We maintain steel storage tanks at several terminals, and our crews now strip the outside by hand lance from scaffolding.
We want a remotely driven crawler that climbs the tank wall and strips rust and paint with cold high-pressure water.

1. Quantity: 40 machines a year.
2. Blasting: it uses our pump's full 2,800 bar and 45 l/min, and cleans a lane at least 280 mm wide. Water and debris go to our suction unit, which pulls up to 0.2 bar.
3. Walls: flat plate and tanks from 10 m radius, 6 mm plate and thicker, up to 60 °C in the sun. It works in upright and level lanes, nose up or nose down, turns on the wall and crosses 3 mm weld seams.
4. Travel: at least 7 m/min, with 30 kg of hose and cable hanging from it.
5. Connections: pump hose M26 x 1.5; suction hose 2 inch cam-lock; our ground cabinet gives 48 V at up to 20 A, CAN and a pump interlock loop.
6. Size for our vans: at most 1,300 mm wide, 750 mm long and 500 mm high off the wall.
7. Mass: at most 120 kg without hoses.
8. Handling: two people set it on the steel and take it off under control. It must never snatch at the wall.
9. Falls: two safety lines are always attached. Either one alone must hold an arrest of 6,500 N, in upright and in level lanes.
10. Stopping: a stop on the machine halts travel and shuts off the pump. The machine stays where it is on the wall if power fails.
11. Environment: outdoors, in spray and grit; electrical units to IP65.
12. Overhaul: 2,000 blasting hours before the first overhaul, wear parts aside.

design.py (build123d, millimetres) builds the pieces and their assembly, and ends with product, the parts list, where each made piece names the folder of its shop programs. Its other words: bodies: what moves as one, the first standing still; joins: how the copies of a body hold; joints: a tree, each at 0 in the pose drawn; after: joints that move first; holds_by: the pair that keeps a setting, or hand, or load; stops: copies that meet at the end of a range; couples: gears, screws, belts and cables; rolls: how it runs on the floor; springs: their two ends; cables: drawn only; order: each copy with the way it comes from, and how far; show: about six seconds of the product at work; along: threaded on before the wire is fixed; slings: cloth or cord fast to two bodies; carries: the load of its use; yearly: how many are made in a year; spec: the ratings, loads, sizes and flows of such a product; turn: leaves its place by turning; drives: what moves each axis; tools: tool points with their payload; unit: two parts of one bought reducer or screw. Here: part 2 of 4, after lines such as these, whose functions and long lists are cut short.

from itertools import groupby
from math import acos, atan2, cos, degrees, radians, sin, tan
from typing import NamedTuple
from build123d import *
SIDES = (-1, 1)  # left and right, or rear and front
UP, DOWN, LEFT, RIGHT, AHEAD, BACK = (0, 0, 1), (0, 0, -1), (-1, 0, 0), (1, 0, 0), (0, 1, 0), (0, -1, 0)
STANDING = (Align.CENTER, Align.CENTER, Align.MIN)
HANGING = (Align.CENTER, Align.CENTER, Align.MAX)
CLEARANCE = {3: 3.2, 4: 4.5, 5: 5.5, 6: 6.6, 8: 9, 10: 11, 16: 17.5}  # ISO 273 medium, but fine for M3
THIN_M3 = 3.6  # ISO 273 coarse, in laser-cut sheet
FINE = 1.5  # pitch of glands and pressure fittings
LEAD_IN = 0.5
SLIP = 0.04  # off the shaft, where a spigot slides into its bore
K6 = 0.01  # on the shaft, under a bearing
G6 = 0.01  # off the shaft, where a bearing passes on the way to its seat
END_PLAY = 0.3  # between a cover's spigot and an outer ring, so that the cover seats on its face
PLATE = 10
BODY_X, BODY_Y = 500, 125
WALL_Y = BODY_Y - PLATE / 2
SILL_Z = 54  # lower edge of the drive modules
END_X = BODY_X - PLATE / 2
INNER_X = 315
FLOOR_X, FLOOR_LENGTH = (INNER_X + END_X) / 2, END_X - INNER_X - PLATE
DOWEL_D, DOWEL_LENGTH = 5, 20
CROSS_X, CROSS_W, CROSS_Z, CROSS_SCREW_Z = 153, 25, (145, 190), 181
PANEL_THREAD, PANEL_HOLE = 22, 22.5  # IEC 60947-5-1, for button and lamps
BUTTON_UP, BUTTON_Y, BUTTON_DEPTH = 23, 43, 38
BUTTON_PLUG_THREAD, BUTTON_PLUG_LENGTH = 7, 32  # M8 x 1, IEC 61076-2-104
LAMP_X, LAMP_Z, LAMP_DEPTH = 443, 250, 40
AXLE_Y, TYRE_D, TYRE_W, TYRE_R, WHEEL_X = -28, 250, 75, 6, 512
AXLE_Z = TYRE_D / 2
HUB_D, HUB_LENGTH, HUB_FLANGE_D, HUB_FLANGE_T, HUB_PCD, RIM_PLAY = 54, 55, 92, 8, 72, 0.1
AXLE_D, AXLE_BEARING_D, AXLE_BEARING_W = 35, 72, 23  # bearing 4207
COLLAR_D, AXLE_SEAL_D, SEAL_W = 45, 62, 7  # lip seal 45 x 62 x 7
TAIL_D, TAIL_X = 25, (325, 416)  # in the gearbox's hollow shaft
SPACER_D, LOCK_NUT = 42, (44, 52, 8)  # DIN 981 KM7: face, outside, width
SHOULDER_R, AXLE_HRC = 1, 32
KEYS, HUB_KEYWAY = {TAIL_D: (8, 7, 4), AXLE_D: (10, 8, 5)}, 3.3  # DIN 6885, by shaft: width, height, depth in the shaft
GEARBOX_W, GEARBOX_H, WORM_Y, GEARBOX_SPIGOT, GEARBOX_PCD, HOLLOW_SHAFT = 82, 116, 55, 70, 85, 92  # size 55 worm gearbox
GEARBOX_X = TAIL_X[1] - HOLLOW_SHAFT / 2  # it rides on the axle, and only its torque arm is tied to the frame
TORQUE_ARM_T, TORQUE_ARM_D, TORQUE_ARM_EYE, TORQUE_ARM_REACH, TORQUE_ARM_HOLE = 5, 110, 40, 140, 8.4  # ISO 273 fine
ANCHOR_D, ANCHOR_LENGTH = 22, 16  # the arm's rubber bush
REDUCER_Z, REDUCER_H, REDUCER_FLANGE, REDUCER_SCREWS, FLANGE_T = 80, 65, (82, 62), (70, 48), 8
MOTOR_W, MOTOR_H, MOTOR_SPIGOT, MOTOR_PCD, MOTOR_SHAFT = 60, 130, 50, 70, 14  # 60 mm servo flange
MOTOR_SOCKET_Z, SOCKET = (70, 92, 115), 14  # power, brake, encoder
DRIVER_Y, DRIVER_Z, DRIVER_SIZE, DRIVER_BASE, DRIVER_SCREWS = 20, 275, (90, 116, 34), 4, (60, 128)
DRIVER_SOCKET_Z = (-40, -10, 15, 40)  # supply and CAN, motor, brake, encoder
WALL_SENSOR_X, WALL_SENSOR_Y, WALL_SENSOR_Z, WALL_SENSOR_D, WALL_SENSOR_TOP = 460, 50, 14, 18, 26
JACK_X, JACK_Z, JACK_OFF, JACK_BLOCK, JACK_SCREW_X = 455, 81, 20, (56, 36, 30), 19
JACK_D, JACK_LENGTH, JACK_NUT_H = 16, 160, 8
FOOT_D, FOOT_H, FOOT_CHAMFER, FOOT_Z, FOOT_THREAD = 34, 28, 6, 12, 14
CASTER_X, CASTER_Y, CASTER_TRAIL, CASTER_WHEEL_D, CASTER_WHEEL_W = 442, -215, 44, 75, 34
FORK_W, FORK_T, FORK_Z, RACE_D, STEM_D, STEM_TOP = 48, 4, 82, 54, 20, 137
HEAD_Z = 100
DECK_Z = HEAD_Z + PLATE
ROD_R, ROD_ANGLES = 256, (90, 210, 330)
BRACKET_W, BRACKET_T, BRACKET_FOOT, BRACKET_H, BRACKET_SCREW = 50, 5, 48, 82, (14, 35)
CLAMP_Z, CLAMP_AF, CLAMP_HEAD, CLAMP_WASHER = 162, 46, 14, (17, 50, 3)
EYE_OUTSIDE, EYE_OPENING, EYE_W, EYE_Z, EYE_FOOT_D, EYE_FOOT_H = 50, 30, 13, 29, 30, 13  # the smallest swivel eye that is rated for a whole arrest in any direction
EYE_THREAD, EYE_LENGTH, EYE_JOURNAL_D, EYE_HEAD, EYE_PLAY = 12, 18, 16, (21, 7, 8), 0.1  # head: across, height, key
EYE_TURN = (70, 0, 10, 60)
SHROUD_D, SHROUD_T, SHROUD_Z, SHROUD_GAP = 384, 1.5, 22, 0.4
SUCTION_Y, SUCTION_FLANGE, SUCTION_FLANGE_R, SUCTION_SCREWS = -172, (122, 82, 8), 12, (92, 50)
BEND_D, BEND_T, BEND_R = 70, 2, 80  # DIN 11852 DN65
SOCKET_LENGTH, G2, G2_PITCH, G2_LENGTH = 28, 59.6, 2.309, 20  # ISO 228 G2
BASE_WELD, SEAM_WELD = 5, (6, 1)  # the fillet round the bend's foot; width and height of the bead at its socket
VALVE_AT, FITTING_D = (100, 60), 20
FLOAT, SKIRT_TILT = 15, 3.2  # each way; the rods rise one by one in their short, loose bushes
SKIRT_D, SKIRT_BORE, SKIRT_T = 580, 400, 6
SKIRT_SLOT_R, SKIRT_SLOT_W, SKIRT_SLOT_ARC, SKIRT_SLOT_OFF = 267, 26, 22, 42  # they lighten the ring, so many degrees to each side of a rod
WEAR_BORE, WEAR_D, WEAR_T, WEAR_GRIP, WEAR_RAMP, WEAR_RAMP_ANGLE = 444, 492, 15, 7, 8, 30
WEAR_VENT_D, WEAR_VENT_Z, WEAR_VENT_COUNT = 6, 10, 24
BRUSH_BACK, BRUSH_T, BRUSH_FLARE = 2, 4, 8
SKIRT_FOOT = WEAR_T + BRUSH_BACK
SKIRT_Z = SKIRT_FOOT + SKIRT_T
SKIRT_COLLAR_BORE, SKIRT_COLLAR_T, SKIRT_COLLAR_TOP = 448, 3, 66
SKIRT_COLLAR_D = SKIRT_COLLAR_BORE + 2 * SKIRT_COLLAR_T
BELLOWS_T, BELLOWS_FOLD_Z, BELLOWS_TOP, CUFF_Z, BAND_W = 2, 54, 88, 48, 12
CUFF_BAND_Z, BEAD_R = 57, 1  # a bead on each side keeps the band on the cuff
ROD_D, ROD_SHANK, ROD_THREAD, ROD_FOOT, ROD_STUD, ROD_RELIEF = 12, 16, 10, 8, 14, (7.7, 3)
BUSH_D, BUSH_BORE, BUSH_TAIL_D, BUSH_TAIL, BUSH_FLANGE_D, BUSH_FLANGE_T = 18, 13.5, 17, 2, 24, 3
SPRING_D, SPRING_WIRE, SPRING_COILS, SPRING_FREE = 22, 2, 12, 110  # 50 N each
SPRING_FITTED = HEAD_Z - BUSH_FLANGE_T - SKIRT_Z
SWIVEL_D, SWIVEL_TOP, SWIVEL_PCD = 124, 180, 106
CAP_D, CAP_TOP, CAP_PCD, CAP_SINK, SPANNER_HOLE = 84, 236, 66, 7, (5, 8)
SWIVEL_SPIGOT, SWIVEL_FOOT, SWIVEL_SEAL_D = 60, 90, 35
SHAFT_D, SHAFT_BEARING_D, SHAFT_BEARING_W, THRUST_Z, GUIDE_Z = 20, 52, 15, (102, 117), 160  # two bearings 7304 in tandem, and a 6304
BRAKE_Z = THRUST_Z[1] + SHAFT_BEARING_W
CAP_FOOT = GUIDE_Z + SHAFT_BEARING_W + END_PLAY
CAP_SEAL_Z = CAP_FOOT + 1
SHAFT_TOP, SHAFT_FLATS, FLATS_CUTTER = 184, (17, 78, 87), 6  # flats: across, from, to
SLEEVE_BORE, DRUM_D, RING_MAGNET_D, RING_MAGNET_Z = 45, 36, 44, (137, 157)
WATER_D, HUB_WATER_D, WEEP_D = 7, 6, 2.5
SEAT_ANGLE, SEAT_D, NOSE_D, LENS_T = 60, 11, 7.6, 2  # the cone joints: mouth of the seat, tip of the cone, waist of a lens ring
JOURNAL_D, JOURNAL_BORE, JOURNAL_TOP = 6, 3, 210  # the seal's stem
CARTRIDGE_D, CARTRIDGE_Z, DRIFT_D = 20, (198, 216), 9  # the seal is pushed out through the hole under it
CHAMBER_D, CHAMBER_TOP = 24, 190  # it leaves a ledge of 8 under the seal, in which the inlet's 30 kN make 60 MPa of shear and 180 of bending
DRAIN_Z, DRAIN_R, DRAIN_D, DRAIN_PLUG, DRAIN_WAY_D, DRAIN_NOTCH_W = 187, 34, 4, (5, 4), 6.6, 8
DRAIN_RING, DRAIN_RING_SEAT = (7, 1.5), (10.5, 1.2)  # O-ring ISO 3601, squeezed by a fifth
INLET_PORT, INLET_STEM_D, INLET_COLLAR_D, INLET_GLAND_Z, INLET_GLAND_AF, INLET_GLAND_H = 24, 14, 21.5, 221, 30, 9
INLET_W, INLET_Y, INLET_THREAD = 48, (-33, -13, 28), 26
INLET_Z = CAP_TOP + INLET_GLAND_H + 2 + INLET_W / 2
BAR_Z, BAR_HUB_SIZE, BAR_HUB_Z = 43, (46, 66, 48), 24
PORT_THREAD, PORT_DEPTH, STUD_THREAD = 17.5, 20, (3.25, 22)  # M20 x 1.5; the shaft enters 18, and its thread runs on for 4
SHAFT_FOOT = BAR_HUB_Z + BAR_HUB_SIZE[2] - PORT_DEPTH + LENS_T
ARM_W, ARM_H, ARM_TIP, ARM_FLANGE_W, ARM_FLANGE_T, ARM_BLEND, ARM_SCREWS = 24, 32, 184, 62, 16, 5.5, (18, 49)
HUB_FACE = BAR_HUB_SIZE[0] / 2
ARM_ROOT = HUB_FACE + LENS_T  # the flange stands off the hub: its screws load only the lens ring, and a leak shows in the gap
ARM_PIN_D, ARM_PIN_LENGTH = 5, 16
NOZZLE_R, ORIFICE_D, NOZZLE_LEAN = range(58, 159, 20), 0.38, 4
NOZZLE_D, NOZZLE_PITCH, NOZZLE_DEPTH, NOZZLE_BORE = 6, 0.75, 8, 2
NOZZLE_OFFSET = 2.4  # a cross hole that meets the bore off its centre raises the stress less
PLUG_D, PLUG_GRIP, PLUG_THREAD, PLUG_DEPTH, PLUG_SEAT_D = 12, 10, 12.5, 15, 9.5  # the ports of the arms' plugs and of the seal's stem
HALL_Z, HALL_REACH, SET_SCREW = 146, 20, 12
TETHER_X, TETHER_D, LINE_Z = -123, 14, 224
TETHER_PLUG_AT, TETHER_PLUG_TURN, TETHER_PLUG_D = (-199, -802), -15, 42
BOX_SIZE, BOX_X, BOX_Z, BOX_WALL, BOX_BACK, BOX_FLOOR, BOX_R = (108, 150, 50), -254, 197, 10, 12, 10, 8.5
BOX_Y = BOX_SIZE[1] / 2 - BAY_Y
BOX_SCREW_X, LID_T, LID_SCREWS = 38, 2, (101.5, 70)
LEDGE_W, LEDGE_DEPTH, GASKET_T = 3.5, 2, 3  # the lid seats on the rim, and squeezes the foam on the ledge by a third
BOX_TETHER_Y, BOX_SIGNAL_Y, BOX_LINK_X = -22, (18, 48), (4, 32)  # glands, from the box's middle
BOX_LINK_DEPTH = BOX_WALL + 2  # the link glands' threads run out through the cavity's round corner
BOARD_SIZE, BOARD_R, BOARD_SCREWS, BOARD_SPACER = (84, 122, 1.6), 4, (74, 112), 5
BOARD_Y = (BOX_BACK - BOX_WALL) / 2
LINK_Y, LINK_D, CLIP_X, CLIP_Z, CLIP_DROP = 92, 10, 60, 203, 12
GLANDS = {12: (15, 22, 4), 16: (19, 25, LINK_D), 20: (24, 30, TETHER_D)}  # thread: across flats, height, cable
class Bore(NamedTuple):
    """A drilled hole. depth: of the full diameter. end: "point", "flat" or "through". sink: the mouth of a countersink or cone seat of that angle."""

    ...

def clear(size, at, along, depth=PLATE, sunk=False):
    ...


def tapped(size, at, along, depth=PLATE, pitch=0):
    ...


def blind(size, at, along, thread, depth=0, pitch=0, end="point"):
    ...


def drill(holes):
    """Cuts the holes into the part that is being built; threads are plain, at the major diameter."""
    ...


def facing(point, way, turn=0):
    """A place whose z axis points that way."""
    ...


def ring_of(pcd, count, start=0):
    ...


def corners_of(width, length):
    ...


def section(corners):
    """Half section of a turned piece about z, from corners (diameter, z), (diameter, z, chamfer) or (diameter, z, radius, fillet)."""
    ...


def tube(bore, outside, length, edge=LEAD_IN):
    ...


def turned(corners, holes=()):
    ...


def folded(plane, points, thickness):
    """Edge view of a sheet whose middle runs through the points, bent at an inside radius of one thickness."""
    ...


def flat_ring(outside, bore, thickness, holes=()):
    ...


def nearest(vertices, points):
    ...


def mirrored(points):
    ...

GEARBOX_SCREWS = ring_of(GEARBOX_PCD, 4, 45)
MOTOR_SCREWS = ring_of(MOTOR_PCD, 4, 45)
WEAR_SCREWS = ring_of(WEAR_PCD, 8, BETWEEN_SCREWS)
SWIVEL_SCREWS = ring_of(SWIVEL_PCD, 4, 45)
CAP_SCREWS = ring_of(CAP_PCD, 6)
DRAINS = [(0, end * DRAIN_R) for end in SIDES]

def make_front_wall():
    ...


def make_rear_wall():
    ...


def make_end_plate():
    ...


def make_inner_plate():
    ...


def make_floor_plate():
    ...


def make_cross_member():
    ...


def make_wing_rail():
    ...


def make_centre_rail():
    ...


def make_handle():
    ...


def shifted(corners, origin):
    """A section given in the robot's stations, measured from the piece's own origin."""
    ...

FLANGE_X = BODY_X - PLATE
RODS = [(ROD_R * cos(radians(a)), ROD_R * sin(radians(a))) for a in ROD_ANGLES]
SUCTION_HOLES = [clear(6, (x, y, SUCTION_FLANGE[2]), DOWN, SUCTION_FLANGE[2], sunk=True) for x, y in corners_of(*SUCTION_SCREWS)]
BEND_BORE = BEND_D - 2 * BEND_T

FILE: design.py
SUCTION_SOCKET_SECTION = [
    (BEND_BORE, 0), (BEND_D, 0), (BEND_D, SOCKET_LENGTH, LEAD_IN), (G2, SOCKET_LENGTH), (G2, SOCKET_LENGTH - G2_LENGTH), (BEND_BORE, SOCKET_LENGTH - G2_LENGTH - (BEND_BORE - G2) / 2)]


def suction_outline():
    with BuildSketch() as outline:
        RectangleRounded(*SUCTION_FLANGE[:2], SUCTION_FLANGE_R)
        Circle(BEND_BORE / 2, mode=Mode.SUBTRACT)
    return outline.sketch


def make_suction_flange():
    with BuildPart() as flange:
        extrude(suction_outline(), amount=SUCTION_FLANGE[2])
        drill(SUCTION_HOLES)
    return flange.part


def make_suction_socket():
    return turned(SUCTION_SOCKET_SECTION)



SKIRT_HOLES = [
    *[tapped(5, (x, y, 0), UP, SKIRT_T) for x, y in WEAR_SCREWS],
    *[Bore((x, y, 0), UP, ROD_FOOT + 0.2, SKIRT_T) for x, y in RODS],
]
WEAR_HOLES = [clear(5, (x, y, 0), UP, WEAR_T) for x, y in WEAR_SCREWS]
WEAR_SINKS = [h._replace(d=10, depth=WEAR_T - WEAR_GRIP, end="flat") for h in WEAR_HOLES]
WEAR_VENTS = [Bore((x, y, WEAR_VENT_Z), (round(-2 * x / WEAR_D, 9), round(-2 * y / WEAR_D, 9), 0), WEAR_VENT_D, (WEAR_D - WEAR_BORE) / 2 + 0.5) for x, y in ring_of(WEAR_D, WEAR_VENT_COUNT)]
WEAR_RISE = WEAR_RAMP * tan(radians(WEAR_RAMP_ANGLE))
WEAR_SECTION = [(WEAR_BORE, WEAR_RISE), (WEAR_BORE + 2 * WEAR_RAMP, 0), (WEAR_D - 2 * WEAR_RAMP, 0), (WEAR_D, WEAR_RISE), (WEAR_D, WEAR_T), (WEAR_BORE, WEAR_T)]
BUSH_FOOT = -BUSH_FLANGE_T - BUSH_TAIL  # the tail centres the spring, and stops the rod's shoulder
BUSH_SECTION = [
    (BUSH_BORE, BUSH_FOOT), (BUSH_TAIL_D, BUSH_FOOT, 0.3), (BUSH_TAIL_D, -BUSH_FLANGE_T), (BUSH_FLANGE_D, -BUSH_FLANGE_T), (BUSH_FLANGE_D, 0),
    (BUSH_D + 0.04, 0), (BUSH_D + 0.04, PLATE, LEAD_IN), (BUSH_BORE, PLATE, LEAD_IN)]
ROD_TOP_Z = DECK_Z + FLOAT
ROD_LENGTH, ROD_SHOULDER = ROD_TOP_Z - SKIRT_Z, HEAD_Z + BUSH_FOOT - FLOAT - SKIRT_Z
ROD_SECTION = [
    (0, -ROD_STUD), (ROD_FOOT, -ROD_STUD, 1), (ROD_FOOT, 0), (ROD_SHANK, 0), (ROD_SHANK, ROD_SHOULDER), (ROD_D, ROD_SHOULDER), (ROD_D, ROD_LENGTH),
    (ROD_THREAD, ROD_LENGTH), (ROD_THREAD, ROD_LENGTH + ROD_STUD, 1), (0, ROD_LENGTH + ROD_STUD)]


def skirt_outline():
    with BuildSketch() as outline:
        Circle(SKIRT_D / 2)
        Circle(SKIRT_BORE / 2, mode=Mode.SUBTRACT)
        for middle in [rod + side * SKIRT_SLOT_OFF for rod in ROD_ANGLES for side in SIDES]:
            with BuildLine(mode=Mode.PRIVATE) as line:
                CenterArc((0, 0), SKIRT_SLOT_R, middle - SKIRT_SLOT_ARC / 2, SKIRT_SLOT_ARC)
            SlotArc(line.edge(), SKIRT_SLOT_W, mode=Mode.SUBTRACT)
    return outline.sketch


def make_skirt_ring():
    with BuildPart() as ring:
        extrude(skirt_outline(), amount=SKIRT_T)
        drill(SKIRT_HOLES)
    return ring.part


def make_skirt_collar():
    return flat_ring(SKIRT_COLLAR_D, SKIRT_COLLAR_BORE, SKIRT_COLLAR_TOP - SKIRT_Z)


def make_wear_ring():
    """Both edges ride over weld seams. It lies outside the brush, and its vents keep it from sealing."""
    return turned(WEAR_SECTION, WEAR_HOLES + WEAR_SINKS + WEAR_VENTS)


def bellows_line():
    """The middle of the bellows' wall: a neck on the shroud, one rolling fold, a cuff turned over the skirt's collar.
    The fold hangs toward the vacuum, so the air outside holds it open against shroud and collar."""
    neck, lining, cuff = (SHROUD_D + BELLOWS_T) / 2, (SKIRT_COLLAR_BORE - BELLOWS_T) / 2, (SKIRT_COLLAR_D + BELLOWS_T) / 2
    with BuildLine() as line:
        Line((neck, BELLOWS_TOP), (neck, BELLOWS_FOLD_Z))
        TangentArc((neck, BELLOWS_FOLD_Z), (lining, BELLOWS_FOLD_Z), tangent=(0, -1))
        Line((lining, BELLOWS_FOLD_Z), (lining, SKIRT_COLLAR_TOP))
        TangentArc((lining, SKIRT_COLLAR_TOP), (cuff, SKIRT_COLLAR_TOP), tangent=(0, 1))
        Line((cuff, SKIRT_COLLAR_TOP), (cuff, CUFF_Z))
    return line.line


def make_bellows():
    with BuildPart() as bellows:
        with BuildSketch(Plane.XZ):
            trace(bellows_line(), line_width=BELLOWS_T)
            with Locations(*[(SKIRT_COLLAR_D / 2 + BELLOWS_T, CUFF_BAND_Z + side * (BAND_W / 2 + BEAD_R)) for side in SIDES]):
                Circle(BEAD_R)
        revolve(axis=Axis.Z)
    return bellows.part


def make_guide_rod():
    with BuildPart() as rod:
        revolve(section(ROD_SECTION), Axis.Z)
        revolve(section(shifted(tube(ROD_RELIEF[0], ROD_D, ROD_RELIEF[1], 0), -ROD_LENGTH)), Axis.Z, mode=Mode.SUBTRACT)
    return rod.part


def make_guide_bush():
    return turned(BUSH_SECTION)


def make_skirt_spring():
    return flat_ring(SPRING_D, SPRING_D - 2 * SPRING_WIRE, SPRING_FITTED)


# ---------------------------------------------------------------- swivel and spray bar

def cone_length(mouth, d):
    return (mouth - d) / 2 / tan(radians(SEAT_ANGLE / 2))


def cone_seat(at, along, d, depth, mouth=SEAT_D, end="through"):
    return Bore(at, along, d, depth, end, mouth, angle=SEAT_ANGLE)


def plug_port(top, bore_depth):
    """An M12 x 1.5 port down from that height, with the water's bore under its cone seat."""
    return [blind(PLUG_D, (0, 0, top), DOWN, PLUG_THREAD, depth=PLUG_DEPTH, pitch=FINE, end="flat"), cone_seat((0, 0, top - PLUG_DEPTH), DOWN, WATER_D, bore_depth - PLUG_DEPTH, PLUG_SEAT_D)]


def arm_place(side):
    """In the hub: z runs out along the arm, x up, turned by the jets' lean."""
    return facing((0, 0, 0), (side, 0, 0), -NOZZLE_LEAN)

SWIVEL_SECTION = shifted([
    (SWIVEL_SEAL_D, SWIVEL_FOOT, LEAD_IN), (SWIVEL_SPIGOT - SLIP, SWIVEL_FOOT, 1), (SWIVEL_SPIGOT - SLIP, DECK_Z), (SWIVEL_D, DECK_Z, LEAD_IN), (SWIVEL_D, SWIVEL_TOP, 1),
    (SHAFT_BEARING_D, SWIVEL_TOP, 1), (SHAFT_BEARING_D, THRUST_Z[0]), (SLEEVE_BORE, THRUST_Z[0]), (SLEEVE_BORE, THRUST_Z[0] - 2), (SWIVEL_SEAL_D - 5, THRUST_Z[0] - 2),
    (SWIVEL_SEAL_D - 5, SWIVEL_FOOT + SEAL_W), (SWIVEL_SEAL_D, SWIVEL_FOOT + SEAL_W)], DECK_Z)
SWIVEL_H = SWIVEL_TOP - DECK_Z
SET_SCREW_WAY = (SWIVEL_D - SHAFT_BEARING_D) / 2 - SET_SCREW
SWIVEL_HOLES = [
    *[clear(8, (x, y, SWIVEL_H), DOWN, SWIVEL_H) for x, y in SWIVEL_SCREWS],
    *[blind(6, (x, y, SWIVEL_H), DOWN, 18) for x, y in CAP_SCREWS],
    *[Bore((x, y, SWIVEL_H), DOWN, DRAIN_WAY_D, SWIVEL_H) for x, y in DRAINS],
    *[Bore((x, y, SWIVEL_H), DOWN, *DRAIN_RING_SEAT, "flat") for x, y in DRAINS],
    blind(8, (-SWIVEL_D / 2, 0, HALL_Z - DECK_Z), RIGHT, 16, depth=33, pitch=1),
    Bore((SWIVEL_D / 2, 0, HALL_Z - DECK_Z), LEFT, CLEARANCE[6], SET_SCREW_WAY, "point"),
    tapped(6, (SWIVEL_D / 2 - SET_SCREW_WAY, 0, HALL_Z - DECK_Z), LEFT, SET_SCREW + 0.5),
]
CAP_H = CAP_TOP - SWIVEL_TOP
CAP_PORT = blind(INLET_PORT, (0, 0, CAP_H), DOWN, CAP_TOP - INLET_GLAND_Z + 2.5, depth=CAP_TOP - CARTRIDGE_Z[1] + 1, pitch=FINE, end="flat")
CAP_SECTION = shifted([
    (SLEEVE_BORE - 3, CAP_FOOT), (SHAFT_BEARING_D - SLIP, CAP_FOOT, LEAD_IN), (SHAFT_BEARING_D - SLIP, SWIVEL_TOP), (CAP_D, SWIVEL_TOP, LEAD_IN), (CAP_D, CAP_TOP, 1),
    (CAP_PORT.d, CAP_TOP, 1), (CAP_PORT.d, CAP_TOP - CAP_PORT.depth), (CARTRIDGE_D, CAP_TOP - CAP_PORT.depth - 2), (CARTRIDGE_D, CARTRIDGE_Z[0]), (DRIFT_D, CARTRIDGE_Z[0]), (DRIFT_D, CHAMBER_TOP),
    (CHAMBER_D, CHAMBER_TOP), (CHAMBER_D, CAP_SEAL_Z + SEAL_W), (SWIVEL_SEAL_D, CAP_SEAL_Z + SEAL_W), (SWIVEL_SEAL_D, CAP_SEAL_Z, LEAD_IN), (SLEEVE_BORE - 3, CAP_SEAL_Z)], SWIVEL_TOP)
CAP_HOLES = [
    *[clear(6, (x, y, CAP_H), DOWN, CAP_H) for x, y in CAP_SCREWS],
    *[Bore((x, y, CAP_H), DOWN, 11, CAP_SINK, "flat") for x, y in CAP_SCREWS],
    *[Bore((x, y, CAP_H), DOWN, *SPANNER_HOLE, "point") for x, y in ring_of(CAP_PCD, len(CAP_SCREWS), 180 / len(CAP_SCREWS))],  # for a pin spanner
    *[Bore((0, end * CAP_D / 2, CARTRIDGE_Z[1] + 1.5 - SWIVEL_TOP), (0, -end, 0), DRAIN_D, (CAP_D - CARTRIDGE_D) / 2) for end in SIDES],  # dry, unless the inlet's cone leaks
    *[blind(DRAIN_PLUG[0], (0, end * CAP_D / 2, DRAIN_Z - SWIVEL_TOP), (0, -end, 0), DRAIN_PLUG[1] + 1.5, depth=(CAP_D - CHAMBER_D) / 2 + 0.5) for end in SIDES],
    *[Bore((x, y, 0), UP, DRAIN_D, DRAIN_Z - SWIVEL_TOP, "point") for x, y in DRAINS],
]
SHAFT_LENGTH, SHAFT_NOSE_D = SHAFT_TOP - SHAFT_FOOT, FITTING_D - 2.5
SHAFT_SECTION = shifted([
    (0, SHAFT_FOOT), (SHAFT_NOSE_D, SHAFT_FOOT, LEAD_IN), (SHAFT_NOSE_D, SHAFT_FOOT + STUD_THREAD[0] - 1.25), (SHAFT_D - G6, SHAFT_FOOT + STUD_THREAD[0]),
    (SHAFT_D - G6, THRUST_Z[0] - 1), (SHAFT_D + K6, THRUST_Z[0]), (SHAFT_D + K6, BRAKE_Z),
    (SHAFT_D + 7, BRAKE_Z), (SHAFT_D + 7, BRAKE_Z + 2), (DRUM_D + 3, BRAKE_Z + 2), (DRUM_D + 3, RING_MAGNET_Z[0]), (DRUM_D - 0.1, RING_MAGNET_Z[0]), (DRUM_D - 0.1, RING_MAGNET_Z[1], LEAD_IN),
    (SHAFT_D + 7, RING_MAGNET_Z[1]), (SHAFT_D + 7, GUIDE_Z), (SHAFT_D + K6, GUIDE_Z), (SHAFT_D + K6, SHAFT_TOP, 1), (0, SHAFT_TOP)], SHAFT_FOOT)
SHAFT_HOLES = [cone_seat((0, 0, 0), UP, WATER_D, SHAFT_LENGTH / 2 + 1), *plug_port(SHAFT_LENGTH, SHAFT_LENGTH / 2)]
SLEEVE_LENGTH = GUIDE_Z - BRAKE_Z - END_PLAY
SLEEVE_SECTION = tube(SLEEVE_BORE, SHAFT_BEARING_D - SLIP, SLEEVE_LENGTH)
BAR_HUB_TOP = BAR_HUB_Z + BAR_HUB_SIZE[2] - BAR_Z
ARM_PIN = (0, ARM_SCREWS[1] / 2)  # between two screws: it sets the lean, and an arm goes on one way only
BAR_HUB_HOLES = [
    blind(FITTING_D, (0, 0, BAR_HUB_TOP), DOWN, PORT_THREAD, depth=PORT_DEPTH, pitch=FINE, end="flat"),
    cone_seat((0, 0, BAR_HUB_TOP - PORT_DEPTH), DOWN, HUB_WATER_D, BAR_HUB_TOP - PORT_DEPTH, end="point"),
    Bore((0, BAR_HUB_SIZE[1] / 2, BAR_HUB_TOP - PORT_DEPTH + 1.5), BACK, WEEP_D, (BAR_HUB_SIZE[1] - SHAFT_NOSE_D) / 2),
    *[cone_seat((side * HUB_FACE, 0, 0), (-side, 0, 0), HUB_WATER_D, HUB_FACE) for side in SIDES],
    *[blind(8, tuple((arm_place(side) * Pos(x, y, HUB_FACE)).position), (-side, 0, 0), 14.5, depth=17) for side in SIDES for x, y in corners_of(*ARM_SCREWS)],
    *[Bore(tuple((arm_place(side) * Pos(*ARM_PIN, HUB_FACE)).position), (-side, 0, 0), ARM_PIN_D, ARM_PIN_LENGTH / 2 + 1, "point") for side in SIDES],
]
ARM_LENGTH = ARM_TIP - ARM_ROOT
ARM_HOLES = [
    *[blind(NOZZLE_D, (-ARM_H / 2, NOZZLE_OFFSET, r), RIGHT, NOZZLE_D + 0.3, depth=NOZZLE_DEPTH, pitch=NOZZLE_PITCH, end="flat") for r in NOZZLE_R],
    *[Bore((-ARM_H / 2, NOZZLE_OFFSET, r), RIGHT, NOZZLE_BORE, ARM_H / 2) for r in NOZZLE_R],
    Bore((-ARM_H / 2, 0, ARM_TIP - PLUG_DEPTH + 1.5), RIGHT, WEEP_D, (ARM_H - PLUG_SEAT_D) / 2),
    cone_seat((0, 0, ARM_ROOT), UP, WATER_D, ARM_LENGTH / 2 + 0.5), *plug_port(ARM_TIP, ARM_LENGTH / 2),
    *[clear(8, (x, y, ARM_ROOT), UP, ARM_FLANGE_T) for x, y in corners_of(*ARM_SCREWS)],
    Bore((*ARM_PIN, ARM_ROOT), UP, ARM_PIN_D + 0.1, ARM_FLANGE_T),
]


def make_swivel_housing():
    return turned(SWIVEL_SECTION, SWIVEL_HOLES)


def make_swivel_cap():
    return turned(CAP_SECTION, [CAP_PORT] + CAP_HOLES)


def make_swivel_shaft():
    across, start, end = SHAFT_FLATS
    with BuildPart() as shaft:
        revolve(section(SHAFT_SECTION), Axis.Z)
        with BuildSketch(Plane.YZ):
            with Locations(*mirrored([((across + FLATS_CUTTER) / 2, (start + end) / 2 - SHAFT_FOOT)])):
                SlotCenterToCenter(end - start, FLATS_CUTTER, rotation=90)
        extrude(amount=across, both=True, mode=Mode.SUBTRACT)
        drill(SHAFT_HOLES)
    return shaft.part


def make_brake_sleeve():
    return turned(SLEEVE_SECTION)


def spray_hub_outline():
    with BuildSketch() as outline:
        Rectangle(*BAR_HUB_SIZE[:2])
        chamfer(outline.vertices(), 1)
    return outline.sketch


def make_spray_hub():
    with BuildPart() as hub:
        extrude(Plane.XY.offset(BAR_HUB_Z - BAR_Z) * spray_hub_outline(), amount=BAR_HUB_SIZE[2])
        drill(BAR_HUB_HOLES)
    return hub.part


def spray_arm_outline():
    with BuildSketch(Plane.YZ) as outline:
        with Locations((0, ARM_ROOT)):
            Rectangle(ARM_W, ARM_LENGTH, align=(Align.CENTER, Align.MIN))
            Rectangle(ARM_FLANGE_W, ARM_FLANGE_T, align=(Align.CENTER, Align.MIN))
        fillet(nearest(outline.vertices(), mirrored([(ARM_W / 2, ARM_ROOT + ARM_FLANGE_T)])), ARM_BLEND)
    return outline.sketch


def make_spray_arm():
    """z is the radius from the rotor's axis; the nozzles stand on the face at -x."""
    with BuildPart() as arm:
        extrude(spray_arm_outline(), amount=ARM_H / 2, both=True)
        drill(ARM_HOLES)
    return arm.part


# ---------------------------------------------------------------- junction box

BOX_CAVITY = (BOX_SIZE[0] - 2 * BOX_WALL, BOX_SIZE[1] - BOX_WALL - BOX_BACK)
LID_SCREW_AT = [(side * LID_SCREWS[0] / 2, y) for side in SIDES for y in (-LID_SCREWS[1], 0, LID_SCREWS[1])]
BOARD_SCREW_AT = [(x, BOARD_Y + y) for x, y in corners_of(*BOARD_SCREWS)]
BOX_GLANDS = [
    tapped(20, (BOX_SIZE[0] / 2, BOX_TETHER_Y, LINE_Z - BOX_Z), LEFT, BOX_WALL, FINE),
    *[tapped(12, (BOX_SIZE[0] / 2, y, LINE_Z - BOX_Z), LEFT, BOX_WALL, FINE) for y in BOX_SIGNAL_Y],
    *[tapped(16, (x, BOX_SIZE[1] / 2, LINE_Z - BOX_Z), BACK, BOX_LINK_DEPTH, FINE) for x in BOX_LINK_X],
]
LID_TAPS = [blind(3, (x, y, BOX_SIZE[2]), DOWN, 7) for x, y in LID_SCREW_AT]
LID_HOLES = [Bore((x, y, 0), UP, THIN_M3, LID_T) for x, y in LID_SCREW_AT]
BOX_HOLES = BOX_GLANDS + [
    *LID_TAPS,
    *[blind(3, (x, y, BOX_FLOOR), DOWN, 6.4) for x, y in BOARD_SCREW_AT],
    *[blind(5, (side * BOX_SCREW_X, -BOX_SIZE[1] / 2, LINE_Z - BOX_Z), AHEAD, 7.5, depth=9) for side in SIDES],
]


def box_outline():
    with BuildSketch() as outline:
        RectangleRounded(*BOX_SIZE[:2], 3)
    return outline.sketch


def box_cavity(grown=0):
    with BuildSketch() as cavity:
        with Locations((0, BOARD_Y)):
            RectangleRounded(BOX_CAVITY[0] + 2 * grown, BOX_CAVITY[1] + 2 * grown, BOX_R + grown)
    return cavity.sketch


def make_junction_box():
    with BuildPart() as box:
        extrude(box_outline(), amount=BOX_SIZE[2])
        extrude(Plane.XY.offset(BOX_FLOOR) * box_cavity(), amount=BOX_SIZE[2], mode=Mode.SUBTRACT)
        extrude(Plane.XY.offset(BOX_SIZE[2]) * box_cavity(LEDGE_W), amount=-LEDGE_DEPTH, mode=Mode.SUBTRACT)
        drill(BOX_HOLES)
    return box.part


def make_box_lid():
    with BuildPart() as lid:
        extrude(box_outline(), amount=LID_T)
        drill(LID_HOLES)
    return lid.part


def make_box_gasket():
    with BuildPart() as gasket:
        extrude(box_cavity(LEDGE_W - 0.3), amount=GASKET_T)
        extrude(box_cavity(), amount=GASKET_T, mode=Mode.SUBTRACT)
    return gasket.part


def make_control_board():
    with BuildPart() as board:
        with BuildSketch():
            RectangleRounded(*BOARD_SIZE[:2], BOARD_R)
        extrude(amount=BOARD_SIZE[2])
        drill([clear(3, (x, y, 0), UP, BOARD_SIZE[2]) for x, y in corners_of(*BOARD_SCREWS)])
    return board.part


# ---------------------------------------------------------------- bought: fasteners, bearings and seals

SOCKET_HEAD = {3: (5.5, 2.5), 4: (7, 3), 5: (8.5, 4), 6: (10, 5), 8: (13, 6), 10: (16, 8)}  # ISO 4762: head, key
BUTTON_HEAD = {3: (5.7, 1.65, 2), 4: (7.6, 2.2, 2.5), 5: (9.5, 2.75, 3)}  # ISO 7380: head, height, key


def hexagon(across, z, height):
    with BuildSketch(Plane.XY.offset(z)) as outline:
        RegularPolygon(across / 2, 6, major_radius=False)
    return extrude(outline.sketch, amount=height, mode=Mode.PRIVATE)


def screw(d, length, head, key, key_depth):
    """head: its corners from the shank outward; the last gives its top."""
    top = head[-1][1]
    with BuildPart() as piece:
        revolve(section([(0, -length), (d, -length, d / 10), *head, (0, top)]), Axis.Z)
        add(hexagon(key, top - key_depth, key_depth), mode=Mode.SUBTRACT)
    return piece.part


def socket_screw(d, length):
    head, key = SOCKET_HEAD[d]
    return screw(d, length, [(d, 0), (head, 0), (head, d, d / 10)], key, 0.55 * d)


def button_screw(d, length):
    head, height, key = BUTTON_HEAD[d]
    return screw(d, length, [(d, 0), (head, 0), (head, 0.15 * height), (0.82 * head, 0.6 * height), (0.45 * head, height)], key, 0.6 * height)


def sunk_screw(d, length):
    return screw(d, length, [(d, -0.62 * d), (2.24 * d, 0)], SOCKET_HEAD[d][1] - 1, 0.4 * d)


def hexagon_bolt(d, length, across, height):
    with BuildPart() as piece:
        revolve(section([(0, -length), (d, -length, d / 10), (d, 0), (0, 0)]), Axis.Z)
        add(hexagon(across, 0, height))
    return piece.part


def nut(d, across, height, collar=0):
    """collar: the height of a lock nut's insert."""
    with BuildPart() as piece:
        revolve(section([(d, 0), (across, 0), (1.16 * across, 0.06 * across), (1.16 * across, height - 0.06 * across), (across, height), (d, height)]), Axis.Z)
        add(hexagon(across, 0, height), mode=Mode.INTERSECT)
        if collar:
            revolve(section([(d, height), (0.94 * across, height), (0.8 * across, height + collar), (d, height + collar)]), Axis.Z)
    return piece.part


def inner_ring(bore, outside, width):
    land = bore + 0.32 * (outside - bore)
    return turned([(bore, 0, 1), (land, 0), (land, width), (bore, width, 1)])


def outer_ring(bore, outside, width):
    """With its balls and seals, which lie behind the faces."""
    gap, land = bore + 0.32 * (outside - bore) + 0.1, outside - 0.3 * (outside - bore)
    return turned([(gap, 1), (land, 1), (land, 0), (outside, 0, 1), (outside, width, 1), (land, width), (land, width - 1), (gap, width - 1)])


def lip_seal(shaft, outside):
    return turned([(shaft + 2, 0), (outside, 0, LEAD_IN), (outside, SEAL_W, LEAD_IN), (outside - 3, SEAL_W), (outside - 3, 2), (shaft + 4, 2), (shaft + 4, SEAL_W - 1), (shaft - 0.6, SEAL_W - 2)])


def make_lock_nut():
    face, outside, width = LOCK_NUT
    with BuildPart() as piece:
        revolve(section([(AXLE_D, 0), (face, 0), (outside, 2), (outside, width), (AXLE_D, width)]), Axis.Z)
        with PolarLocations(outside / 2, 4):
            Box(4, 5, width, align=STANDING, mode=Mode.SUBTRACT)
    return piece.part


def parallel_key(shaft, length):
    width, height, _ = KEYS[shaft]
    with BuildPart() as key:
        with BuildSketch(Plane.YZ):
            SlotOverall(length, width, rotation=90)
        extrude(amount=height)
    return key.part


def make_drain_ring():
    bore, cord = DRAIN_RING
    with BuildPart() as ring:
        Torus((bore + cord) / 2, cord / 2)
    return ring.part


def make_eye_bolt():
    """The swivel eye's captive bolt. It comes tight on its journal's shoulder, and leaves the ring free to turn."""
    (across, height, key), neck = EYE_HEAD, EYE_FOOT_H + EYE_PLAY
    return screw(EYE_THREAD, EYE_LENGTH, [(EYE_THREAD, 0), (EYE_JOURNAL_D, 0), (EYE_JOURNAL_D, neck), (across, neck), (across, neck + height, 1)], key, 0.7 * height)


def make_eye_ring():
    with BuildPart() as eye:
        with BuildSketch(Plane.XY.offset(EYE_Z)):
            with Locations(((EYE_OUTSIDE + EYE_OPENING) / 4, 0)):
                SlotOverall(EYE_W, (EYE_OUTSIDE - EYE_OPENING) / 2, rotation=90)
        revolve(axis=Axis((0, 0, EYE_Z), AHEAD))
        revolve(section([(0, 0), (EYE_FOOT_D, 0), (EYE_FOOT_D, EYE_FOOT_H, 3), (0, EYE_FOOT_H)]), Axis.Z)
        with Locations((0, 0, EYE_Z)):
            Cylinder(EYE_JOURNAL_D / 2 + EYE_PLAY, EYE_Z, align=HANGING, mode=Mode.SUBTRACT)
            Cylinder(EYE_HEAD[0] / 2 + LEAD_IN, EYE_Z - EYE_FOOT_H, align=HANGING, mode=Mode.SUBTRACT)
    return eye.part


# ---------------------------------------------------------------- bought: drives

GEARBOX_TAPS = [blind(8, (side * GEARBOX_W / 2, y, z), (-side, 0, 0), 12) for side in SIDES for y, z in GEARBOX_SCREWS]
GEARBOX_TAPS += [tapped(5, (x, WORM_Y + y, REDUCER_Z), DOWN) for x, y in corners_of(*REDUCER_SCREWS)]
REDUCER_TAPS = [blind(5, (x, y, REDUCER_H), DOWN, 10) for x, y in MOTOR_SCREWS]
WORM_WHEEL = [(0, -HOLLOW_SHAFT / 2), (40, -HOLLOW_SHAFT / 2), (40, -11), (85, -11), (85, 11), (40, 11), (40, HOLLOW_SHAFT / 2), (0, HOLLOW_SHAFT / 2)]
WORM = [(0, -52), (17, -52), (17, -24), (24, -24), (24, 24), (17, 24), (17, 44), (26, 44), (26, REDUCER_Z - 4), (0, REDUCER_Z - 4)]
CARRIER = [(0, -30), (MOTOR_SHAFT, -30), (MOTOR_SHAFT, 12), (44, 12), (44, 28), (0, 28)]
SUN = [(0, 28.3), (36, 28.3), (36, 34), (26, 34), (26, REDUCER_H - 5), (0, REDUCER_H - 5)]
ROTOR = [  # shaft, core, brake disc, encoder disc
    (0, -28), (MOTOR_SHAFT, -28), (MOTOR_SHAFT, 16), (32, 16), (32, 76), (12, 76), (12, 88), (44, 88), (44, 93), (8, 93), (8, 116), (30, 116), (30, 118), (0, 118)]


def room_for(corners, play=0.1):
    """The hollow that a unit's case leaves round a turning part."""
    with BuildSketch(Plane.XZ) as room:
        add(Plane.XZ.to_local_coords(section(corners)))
        offset(amount=play, kind=Kind.INTERSECTION)
        split(bisect_by=Plane.YZ)
    return revolve(room.sketch, Axis.Z, mode=Mode.PRIVATE)


def make_gearbox_case():
    with BuildPart() as case:
        with BuildSketch(Plane.YZ):
            with Locations((WORM_Y + REDUCER_FLANGE[1] / 2, 0)):
                RectangleRounded(144, GEARBOX_H, 10, align=(Align.MAX, Align.CENTER))
        extrude(amount=GEARBOX_W / 2, both=True)
        with Locations(*[(0, -GEARBOX_H / 2, z) for z in range(-36, 37, 12)]):  # cooling ribs
            Box(GEARBOX_W - 20, 12, 7, mode=Mode.SUBTRACT)
        Cylinder((GEARBOX_SPIGOT - SLIP) / 2, GEARBOX_W + 6, rotation=(0, 90, 0))
        with Locations((0, WORM_Y, REDUCER_Z)):
            Cylinder(28, REDUCER_Z - GEARBOX_H / 2, align=HANGING)
            Box(*REDUCER_FLANGE, PLATE, align=HANGING)
            Cylinder(20, 4, align=HANGING, mode=Mode.SUBTRACT)
        add([Rot(0, 90, 0) * room_for(WORM_WHEEL), Pos(0, WORM_Y, 0) * room_for(WORM)], mode=Mode.SUBTRACT)
        drill(GEARBOX_TAPS)
    return case.part


def make_worm_wheel():
    with BuildPart() as wheel:
        revolve(section(WORM_WHEEL), Axis.Z)
        Hole(TAIL_D / 2)
        chamfer(wheel.edges().filter_by(GeomType.CIRCLE).group_by(SortBy.RADIUS)[0], SHOULDER_R + 0.2)
        Box(TAIL_D / 2 + HUB_KEYWAY, KEYS[TAIL_D][0], 2 * GEARBOX_W, align=(Align.MIN, Align.CENTER, Align.CENTER), mode=Mode.SUBTRACT)
    return wheel.part


def make_anchor_bush():
    """Rubber between two steel sleeves; the inner one is the longer."""
    return turned([(8.2, 0), (12, 0), (12, 1), (ANCHOR_D, 1, LEAD_IN), (ANCHOR_D, ANCHOR_LENGTH - 1, LEAD_IN), (12, ANCHOR_LENGTH - 1), (12, ANCHOR_LENGTH), (8.2, ANCHOR_LENGTH)])


def make_reducer_case():
    with BuildPart() as case:
        Box(*REDUCER_FLANGE, FLANGE_T, align=STANDING)
        Cylinder(20 - SLIP / 2, 3, align=HANGING)
        Cylinder(MOTOR_W / 2 - 1, REDUCER_H, align=STANDING)
        with BuildSketch(Plane.XY.offset(REDUCER_H)):
            RectangleRounded(MOTOR_W, MOTOR_W, 4)
        extrude(amount=-22)
        with Locations((0, 0, REDUCER_H)):
            Cylinder(MOTOR_SPIGOT / 2, 5, align=HANGING, mode=Mode.SUBTRACT)
        add([room_for(CARRIER), room_for(SUN)], mode=Mode.SUBTRACT)
        with Locations((0, 0, 28)):
            Cylinder(18, 1, align=STANDING, mode=Mode.SUBTRACT)
        drill(REDUCER_TAPS + [clear(5, (x, y, 0), UP, FLANGE_T) for x, y in corners_of(*REDUCER_SCREWS)])
    return case.part


def keyed_shaft(corners):
    """A motor's rotor or a reducer's carrier: a 14 mm shaft with a 5 x 5 key points down."""
    with BuildPart() as shaft:
        revolve(section(corners), Axis.Z)
        with Locations((0, 0, corners[0][1] + 2)):
            Box(9, 5, 20, align=(Align.MIN, Align.CENTER, Align.MIN))
    return shaft.part


def keyed_socket(corners, floor):
    """A worm or a sun shaft, bored from the top for such a shaft."""
    depth = corners[-1][1] - floor
    with BuildPart() as shaft:
        revolve(section(corners), Axis.Z)
        with Locations((0, 0, floor)):
            Cylinder((MOTOR_SHAFT + SLIP) / 2, depth, align=STANDING, mode=Mode.SUBTRACT)
            Box(9.3, 5, depth, align=(Align.MIN, Align.CENTER, Align.MIN), mode=Mode.SUBTRACT)
    return shaft.part


def make_motor_case():
    with BuildPart() as case:
        with BuildSketch():
            RectangleRounded(MOTOR_W, MOTOR_W, 4)
        extrude(amount=MOTOR_H)
        with BuildSketch(Plane.XY.offset(FLANGE_T)):
            with Locations(*corners_of(MOTOR_W, MOTOR_W)):
                RectangleRounded(22, 22, 5)
        extrude(amount=MOTOR_H, mode=Mode.SUBTRACT)
        Cylinder((MOTOR_SPIGOT - SLIP) / 2, 3, align=HANGING)
        with Locations(*[facing((0, -MOTOR_W / 2, z), BACK) for z in MOTOR_SOCKET_Z]):
            Cylinder(8, SOCKET, align=STANDING)
        add(room_for(ROTOR), mode=Mode.SUBTRACT)
        drill([clear(5, (x, y, 0), UP, FLANGE_T) for x, y in MOTOR_SCREWS])
    return case.part


DRIVER_SOCKETS = [((z, 0, DRIVER_SIZE[2]), UP) for z in DRIVER_SOCKET_Z]
DRIVER_SOCKETS += [((LAMP_Z - DRIVER_Z, side * DRIVER_SIZE[0] / 2, 20), (0, side, 0)) for side in SIDES] + [((-DRIVER_SIZE[1] / 2, 0, 20), LEFT)]


def make_servo_driver():
    """z stands off the end plate, x is up."""
    with BuildPart() as driver:
        Box(DRIVER_SCREWS[1] + 12, DRIVER_SIZE[0], DRIVER_BASE, align=STANDING)
        Box(DRIVER_SIZE[1], DRIVER_SIZE[0], DRIVER_SIZE[2], align=STANDING)
        chamfer(driver.edges().group_by(Axis.Z)[-1], 2)
        with Locations(*[facing(at, way) for at, way in DRIVER_SOCKETS]):
            Cylinder(8, SOCKET, align=STANDING)
        drill([clear(4, (x, y, 0), UP, DRIVER_BASE) for y, x in corners_of(*DRIVER_SCREWS)])
    return driver.part


# ---------------------------------------------------------------- bought: casters, magnets, fittings and electrics

CASTER_AXLE = (0, -CASTER_TRAIL, CASTER_WHEEL_D / 2)


def make_caster_stem():
    under = FORK_Z - FORK_T - 0.1
    return turned([(0, under - 3), (32, under - 3, 1), (32, under), (STEM_D - 0.1, under), (STEM_D - 0.1, FORK_Z + 4.1), (RACE_D, FORK_Z + 4.1), (RACE_D, FORK_Z + 10, 3),
                   (STEM_D, FORK_Z + 10), (STEM_D, STEM_TOP, 1), (0, STEM_TOP)])


def make_caster_fork():
    leg, top = (FORK_W - FORK_T) / 2, FORK_Z - FORK_T / 2
    with BuildPart() as fork:
        extrude(folded(Plane.XZ, [(-leg, 0), (-leg, top), (leg, top), (leg, 0)], FORK_T), amount=2 * CASTER_TRAIL, both=True)
        with BuildSketch(Plane.YZ) as side:
            Polygon((-54, FORK_Z + 1), (-57, CASTER_AXLE[2] - 12), (-34, CASTER_AXLE[2] - 12), (18, FORK_Z - 12), (18, FORK_Z + 1), align=None)
            fillet(side.vertices().group_by(Axis.Y)[0], 10)
        extrude(amount=FORK_W, both=True, mode=Mode.INTERSECT)
        with Locations((0, 0, FORK_Z - FORK_T)):
            Cylinder(RACE_D / 2, FORK_T + 4, align=STANDING)
            Cylinder(STEM_D / 2, FORK_T + 4, align=STANDING, mode=Mode.SUBTRACT)
        with Locations(facing(CASTER_AXLE, RIGHT)):
            Cylinder(4, FORK_W + 18)
        add([facing(CASTER_AXLE, (side, 0, 0)) * hexagon(13, FORK_W / 2, 6.5) for side in SIDES])
    return fork.part


def make_caster_wheel():
    with BuildPart() as wheel:
        Cylinder(CASTER_WHEEL_D / 2, CASTER_WHEEL_W)
        fillet(wheel.edges().filter_by(GeomType.CIRCLE), 9)
        Cylinder(11, FORK_W - 2 * FORK_T - 0.6)
        Hole(4.05)
    return wheel.part


def magnet_block(size):
    with BuildPart() as block:
        Box(*size, align=STANDING)
        chamfer(block.edges(), LEAD_IN)
    return block.part


def fitting(corners, across, z, height):
    """A turned body with a hexagon for the spanner."""
    with BuildPart() as piece:
        revolve(section(corners), Axis.Z)
        add(hexagon(across, z, height))
    return piece.part


def gland(thread):
    across, height, cable = GLANDS[thread]
    with BuildPart() as piece:
        revolve(section([(0, -8), (thread, -8, LEAD_IN), (thread, 0.6 * height), (across - 1, 0.6 * height), (across - 1, height, 2.5), (0, height)]), Axis.Z)
        add([hexagon(across, 0, 3.5), hexagon(across, 0.3 * height, 0.45 * height)])
        Hole(cable / 2)
    return piece.part

def make_inlet_elbow():
    mouth, shoulder, back = INLET_Y
    z, nose = INLET_Z - CAP_TOP, CARTRIDGE_Z[1] - cone_length(SEAT_D, NOSE_D)
    with BuildPart() as elbow:
        with Locations((0, shoulder, z)):
            Box(INLET_W, back - shoulder, INLET_W, align=(Align.CENTER, Align.MIN, Align.CENTER))
        chamfer(elbow.edges().filter_by(Axis.Z).group_by(Axis.Y)[-1], 3)
        with Locations(facing((0, shoulder, z), BACK)):
            Cylinder(INLET_W / 2 - 0.5, shoulder - mouth, align=STANDING)
        revolve(section(shifted([
            (0, nose), (NOSE_D, nose), (SEAT_D, CARTRIDGE_Z[1]), (SEAT_D, INLET_GLAND_Z - 4), (INLET_COLLAR_D, INLET_GLAND_Z - 4), (INLET_COLLAR_D, INLET_GLAND_Z),
            (INLET_STEM_D, INLET_GLAND_Z), (INLET_STEM_D, INLET_Z), (0, INLET_Z)], CAP_TOP)), Axis.Z)
        drill([Bore((0, mouth, z), AHEAD, INLET_THREAD, 18, "point"), Bore((0, mouth, z), AHEAD, 6, 3 - mouth, "point"), Bore((0, 0, nose - CAP_TOP), UP, 5.5, INLET_Z - nose)])
    return elbow.part


def make_inlet_gland():
    """Turns on the elbow's stem, and presses its collar down: the elbow is aimed first and tightened after."""
    foot = INLET_GLAND_Z - CAP_TOP
    with BuildPart() as piece:
        revolve(section([(0, foot), (INLET_PORT, foot, 1), (INLET_PORT, 1), (0, 1)]), Axis.Z)
        add(hexagon(INLET_GLAND_AF, 1, INLET_GLAND_H))
        Hole((INLET_STEM_D + 0.3) / 2)
    return piece.part


def make_pressure_seal():
    """A steel case with the inlet's cone seat; the carbide bush that floats in it isn't drawn apart"""
    length = CARTRIDGE_Z[1] - CARTRIDGE_Z[0]
    return turned(tube(JOURNAL_D + SLIP, CARTRIDGE_D - SLIP, length), [cone_seat((0, 0, length), DOWN, JOURNAL_D, length)])


def plug_nose():
    """What goes into an M12 x 1.5 port, whose mouth is z = 0."""
    nose = -PLUG_DEPTH - cone_length(PLUG_SEAT_D, NOSE_D)
    return [(0, nose), (NOSE_D, nose), (PLUG_SEAT_D, -PLUG_DEPTH), (PLUG_SEAT_D, -PLUG_GRIP), (PLUG_D, -PLUG_GRIP, LEAD_IN)]


def make_seal_stem():
    top = JOURNAL_TOP - SHAFT_TOP
    with BuildPart() as stem:
        add(fitting([*plug_nose(), (PLUG_D, 1), (JOURNAL_D, 1), (JOURNAL_D, top, LEAD_IN), (0, top)], 13, 1, 4))
        Hole(JOURNAL_BORE / 2)
    return stem.part


def make_lens_ring():
    tip = LENS_T / 2 + cone_length(SEAT_D, NOSE_D)
    return turned([(HUB_WATER_D, -tip), (NOSE_D, -tip), (SEAT_D, -LENS_T / 2), (SEAT_D, LENS_T / 2), (NOSE_D, tip), (HUB_WATER_D, tip)])


def make_nozzle():
    """Its nose seals on the port's floor; the hexagon stays clear of the arm."""
    with BuildPart() as nozzle:
        revolve(section([(0, -NOZZLE_DEPTH), (4.5, -NOZZLE_DEPTH), (4.5, -NOZZLE_D), (NOZZLE_D, -NOZZLE_D, LEAD_IN), (NOZZLE_D, 1), (7, 1), (7, 5.5), (5, 7), (0, 7)]), Axis.Z)
        add(hexagon(8, 1, 4.5))
        drill([Bore((0, 0, -NOZZLE_DEPTH), UP, NOZZLE_BORE, NOZZLE_DEPTH + 4, "point"), Bore((0, 0, 7), DOWN, ORIFICE_D, 4)])
    return nozzle.part


def make_arm_plug():
    with BuildPart() as plug:
        revolve(section([*plug_nose(), (PLUG_D, 0), (0, 0)]), Axis.Z)
        add(hexagon(6, -5, 5), mode=Mode.SUBTRACT)
    return plug.part


def make_suction_bend():
    """The beads of its two welds are drawn with it"""
    width, height = SEAM_WELD
    with BuildPart() as bend:
        with BuildSketch():
            Circle(BEND_D / 2)
            Circle(BEND_BORE / 2, mode=Mode.SUBTRACT)
        revolve(axis=Axis((0, -BEND_R, 0), RIGHT), revolution_arc=90)
        revolve(section([(BEND_D - BEND_T, 0), (BEND_D + 2 * BASE_WELD, 0), (BEND_D - BEND_T, BASE_WELD + BEND_T / 2)]), Axis.Z)
        with Locations(facing((0, -BEND_R, BEND_R), AHEAD)):
            add(turned([(BEND_D - BEND_T, 0), (BEND_D, 0), (BEND_D + 2 * height, width / 3), (BEND_D + 2 * height, 2 * width / 3), (BEND_D - BEND_T, width)]))
    return bend.part


def make_cam_lock():
    with BuildPart() as adapter:  # EN 14420-7 type F, 2 inch
        revolve(section([(0, 2 - G2_LENGTH), (G2, 2 - G2_LENGTH, 1), (G2, 1), (63, 1), (63, 68, 1.5), (0, 68)]), Axis.Z)
        with BuildSketch():
            RegularPolygon(36, 8, major_radius=False, rotation=22.5)
        extrude(amount=14)
        with Locations((0, 0, 42)):
            Torus(42, 15.5, mode=Mode.SUBTRACT)
        with BuildSketch(Plane((0, 36, 7), x_dir=RIGHT, z_dir=AHEAD)):
            SlotOverall(13, 5)
        extrude(amount=-1.5, mode=Mode.SUBTRACT)
        Hole(23)
    return adapter.part


def band_clamp(seat):
    """Round the bellows, on a seat of that diameter."""
    r = seat / 2 + BELLOWS_T - 0.3
    with BuildPart() as band:
        revolve(section(tube(2 * r, 2 * r + 1.6, BAND_W, 0)), Axis.Z)
        with Locations(facing((r + 5, 0, BAND_W / 2), AHEAD)):
            Cylinder(4.6, 26)
    return band.part


def make_brush_ring():
    """Its bristles and their membrane are drawn as one cone, splayed on the wall; free, they stand 12 beyond the wear ring"""
    tip = SKIRT_BORE + 2 * BRUSH_FLARE
    back = [(SKIRT_BORE, WEAR_T), (tip, 0), (tip + 2 * BRUSH_T, 0), (SKIRT_BORE + 2 * BRUSH_T, WEAR_T), (WEAR_D, WEAR_T), (WEAR_D, SKIRT_FOOT), (SKIRT_BORE, SKIRT_FOOT)]
    return turned(back, [clear(5, (x, y, WEAR_T), UP, BRUSH_BACK) for x, y in WEAR_SCREWS])


def make_signal_lamp():
    with BuildPart() as lamp:
        revolve(section([(0, -LAMP_DEPTH), (18, -LAMP_DEPTH), (18, -16), (PANEL_THREAD, -16), (PANEL_THREAD, 0), (33, 0), (33, 22), (0, 22)]), Axis.Z)
        fillet(lamp.edges().group_by(Axis.Z)[-1], 15)
    return lamp.part


def make_breather():
    with BuildPart() as vent:
        revolve(section([(0, -PLATE), (12, -PLATE, LEAD_IN), (12, 0), (16, 0), (16, 15), (0, 15)]), Axis.Z)
        fillet(vent.edges().group_by(Axis.Z)[-1], 5)
    return vent.part


def make_stop_button():
    tail = -BUTTON_DEPTH - BUTTON_PLUG_THREAD
    return turned([(0, tail), (8, tail), (8, -BUTTON_DEPTH), (18, -BUTTON_DEPTH), (18, -18), (PANEL_THREAD, -18), (PANEL_THREAD, 0), (25, 0), (25, 2, 1), (18, 2), (18, 3.5, LEAD_IN), (0, 3.5)])


def make_button_plug():
    return turned([(0, -BUTTON_PLUG_LENGTH), (7, -BUTTON_PLUG_LENGTH), (10, -22), (10, 0), (8, 0), (8, -BUTTON_PLUG_THREAD - 1), (0, -BUTTON_PLUG_THREAD - 1)])


def make_cable_clip():
    """A P-clip: z stands off the wall, the cable runs along x."""
    r = LINK_D / 2
    with BuildPart() as clip:
        with BuildSketch(Plane.YZ):
            with Locations((CLIP_DROP, r + 1)):
                Circle(r + 1)
            with Locations((-5, 0)):
                Rectangle(CLIP_DROP + 5, 1, align=(Align.MIN, Align.MIN))
            with Locations((CLIP_DROP, r + 1)):
                Circle(r, mode=Mode.SUBTRACT)
        extrude(amount=6, both=True)
        drill([clear(4, (0, 0, 0), UP, 1)])
    return clip.part


def make_plug_nut():
    with BuildPart() as cap:
        revolve(section([(TETHER_D, 0), (TETHER_PLUG_D - 3, 0, 4), (TETHER_PLUG_D - 3, 22), (TETHER_PLUG_D, 23), (TETHER_PLUG_D, 30), (30, 30), (30, 8), (TETHER_D, 8)]), Axis.Z)
        with PolarLocations(TETHER_PLUG_D / 2 + 1, 6):
            Box(8, 20, 21, align=STANDING, mode=Mode.SUBTRACT)
    return cap.part


def make_plug_body():
    return turned([(0, 8), (30, 8), (30, 30), (38, 30), (38, 72), (TETHER_PLUG_D, 72), (TETHER_PLUG_D, 98, 2), (30, 98), (30, 86), (0, 86)])


# ---------------------------------------------------------------- places

def on_axle(side, station):
    return facing((side * station, AXLE_Y, AXLE_Z), (side, 0, 0))


def on_keyway(side, shaft, station):
    return on_axle(side, station) * Pos(shaft / 2 - KEYS[shaft][2], 0)


def on_worm(side, height):
    return Pos(side * GEARBOX_X, AXLE_Y + WORM_Y, AXLE_Z + height)


def on_wall(end, x, z, off=0, turn=0):
    """On the outer face of the rear (-1) or front (1) wall."""
    return facing((x, end * (BODY_Y + off), z), (0, end, 0), turn)


def on_driver(side):
    return facing((side * FLANGE_X, DRIVER_Y, DRIVER_Z), (-side, 0, 0))


def on_arm(side):
    """The jets lean so that they turn the rotor about +z, which tightens the hub on the shaft."""
    return Pos(0, 0, BAR_Z) * arm_place(side)


def under(side, z):
    """The middle of a module's floor; on the left, what lies there is turned over."""
    return Pos(side * FLOOR_X, 0, z) * Rot(0, 90 - 90 * side, 0)


def on_jack(side, z):
    return Pos(side * JACK_X, BODY_Y + JACK_OFF, z)


def on_wall_sensor(side):
    return Pos(side * WALL_SENSOR_X, WALL_SENSOR_Y, SILL_Z + PLATE)


def either_hand(side):
    return Rot(0, 0, 90 - 90 * side)


def outward(hole):
    return facing(hole.at, tuple(-v for v in hole.along))


BOX_PLACE = Pos(BOX_X, BOX_Y, BOX_Z)
BOARD_Z = BOX_FLOOR + BOARD_SPACER
LID_Z = BOX_SIZE[2]
CLAMPS = [(end, side * CROSS_X) for end in SIDES for side in SIDES]
CLAMP_OFF = BRACKET_T + CLAMP_WASHER[2]
EYES = [on_wall(end, x, CLAMP_Z, CLAMP_OFF + CLAMP_HEAD, turn) for (end, x), turn in zip(CLAMPS, EYE_TURN)]
HALL_PLACE = facing((-SWIVEL_D / 2, 0, HALL_Z), LEFT)
PLUG_WAY = (sin(radians(TETHER_PLUG_TURN)), -cos(radians(TETHER_PLUG_TURN)), 0)
PLUG_PLACE = Location(Plane((*TETHER_PLUG_AT, TETHER_PLUG_D / 2), x_dir=UP, z_dir=PLUG_WAY))
TORQUE_ARM_X, ANCHOR_X = GEARBOX_X - GEARBOX_W / 2 - TORQUE_ARM_T, INNER_X + PLATE / 2
JACK_NUT_Z, JACK_HEAD_Z = JACK_Z + JACK_BLOCK[2] / 2, FOOT_Z + FOOT_H - FOOT_THREAD + JACK_LENGTH
WASHER_T = 1.6  # ISO 7089 M8
FLIP = Rot(180, 0, 0)


def axle_ends(side, off=0):
    """The gearbox's and the hub's outer faces, where a washer holds each on the axle."""
    return [on_axle(side, GEARBOX_X - HOLLOW_SHAFT / 2 - off) * FLIP, on_axle(side, WHEEL_X + HUB_LENGTH + off)]


if __name__ == "__main__":
    end_plate, inner_plate, floor_plate, cross_member = make_end_plate(), make_inner_plate(), make_floor_plate(), make_cross_member()
    wing_rail, centre_rail, handle = make_wing_rail(), make_centre_rail(), make_handle()
    button_m5x20, button_m5x16 = button_screw(5, 20), button_screw(5, 16)
    socket_m4x12, socket_m5x12, socket_m5x16, socket_m6x14 = socket_screw(4, 12), socket_screw(5, 12), socket_screw(5, 16), socket_screw(6, 14)
    socket_m8x25 = socket_screw(8, 25)
    dowel = turned([(0, 0), (DOWEL_D, 0, LEAD_IN), (DOWEL_D, DOWEL_LENGTH, LEAD_IN), (0, DOWEL_LENGTH)])
    axle_bearing, shaft_bearing = (AXLE_D, AXLE_BEARING_D, AXLE_BEARING_W), (SHAFT_D, SHAFT_BEARING_D, SHAFT_BEARING_W)
    swivel_seal = lip_seal(SHAFT_D, SWIVEL_SEAL_D)
    sensor_face = WALL_SENSOR_Z - SILL_Z - PLATE
    wall_sensor = fitting([(0, sensor_face), (WALL_SENSOR_D, sensor_face, LEAD_IN), (WALL_SENSOR_D, 12), (12, 12), (12, WALL_SENSOR_TOP), (0, WALL_SENSOR_TOP)], 24, 0, 4)
    hall_sensor = fitting([(0, -32), (6.5, -32), (6.5, -14), (8, -14), (8, HALL_REACH), (0, HALL_REACH)], 13, 0, 4)
    vacuum_valve = fitting([(0, -PLATE), (FITTING_D, -PLATE, 1), (FITTING_D, 8), (26, 8), (26, 30, 2), (0, 30)], 27, 0, 8)

    def each(piece, places):
        return [place * piece for place in places]

    assembly = Compound(children=[
        Pos(0, WALL_Y, 0) * make_front_wall(),  # Front wall-1
        Pos(0, -WALL_Y, 0) * make_rear_wall(),  # Rear wall-1
        *each(end_plate, [Pos(s * END_X, 0, 0) for s in SIDES]),  # End plate
        *each(inner_plate, [Pos(s * INNER_X, 0, 0) for s in SIDES]),  # Inner plate
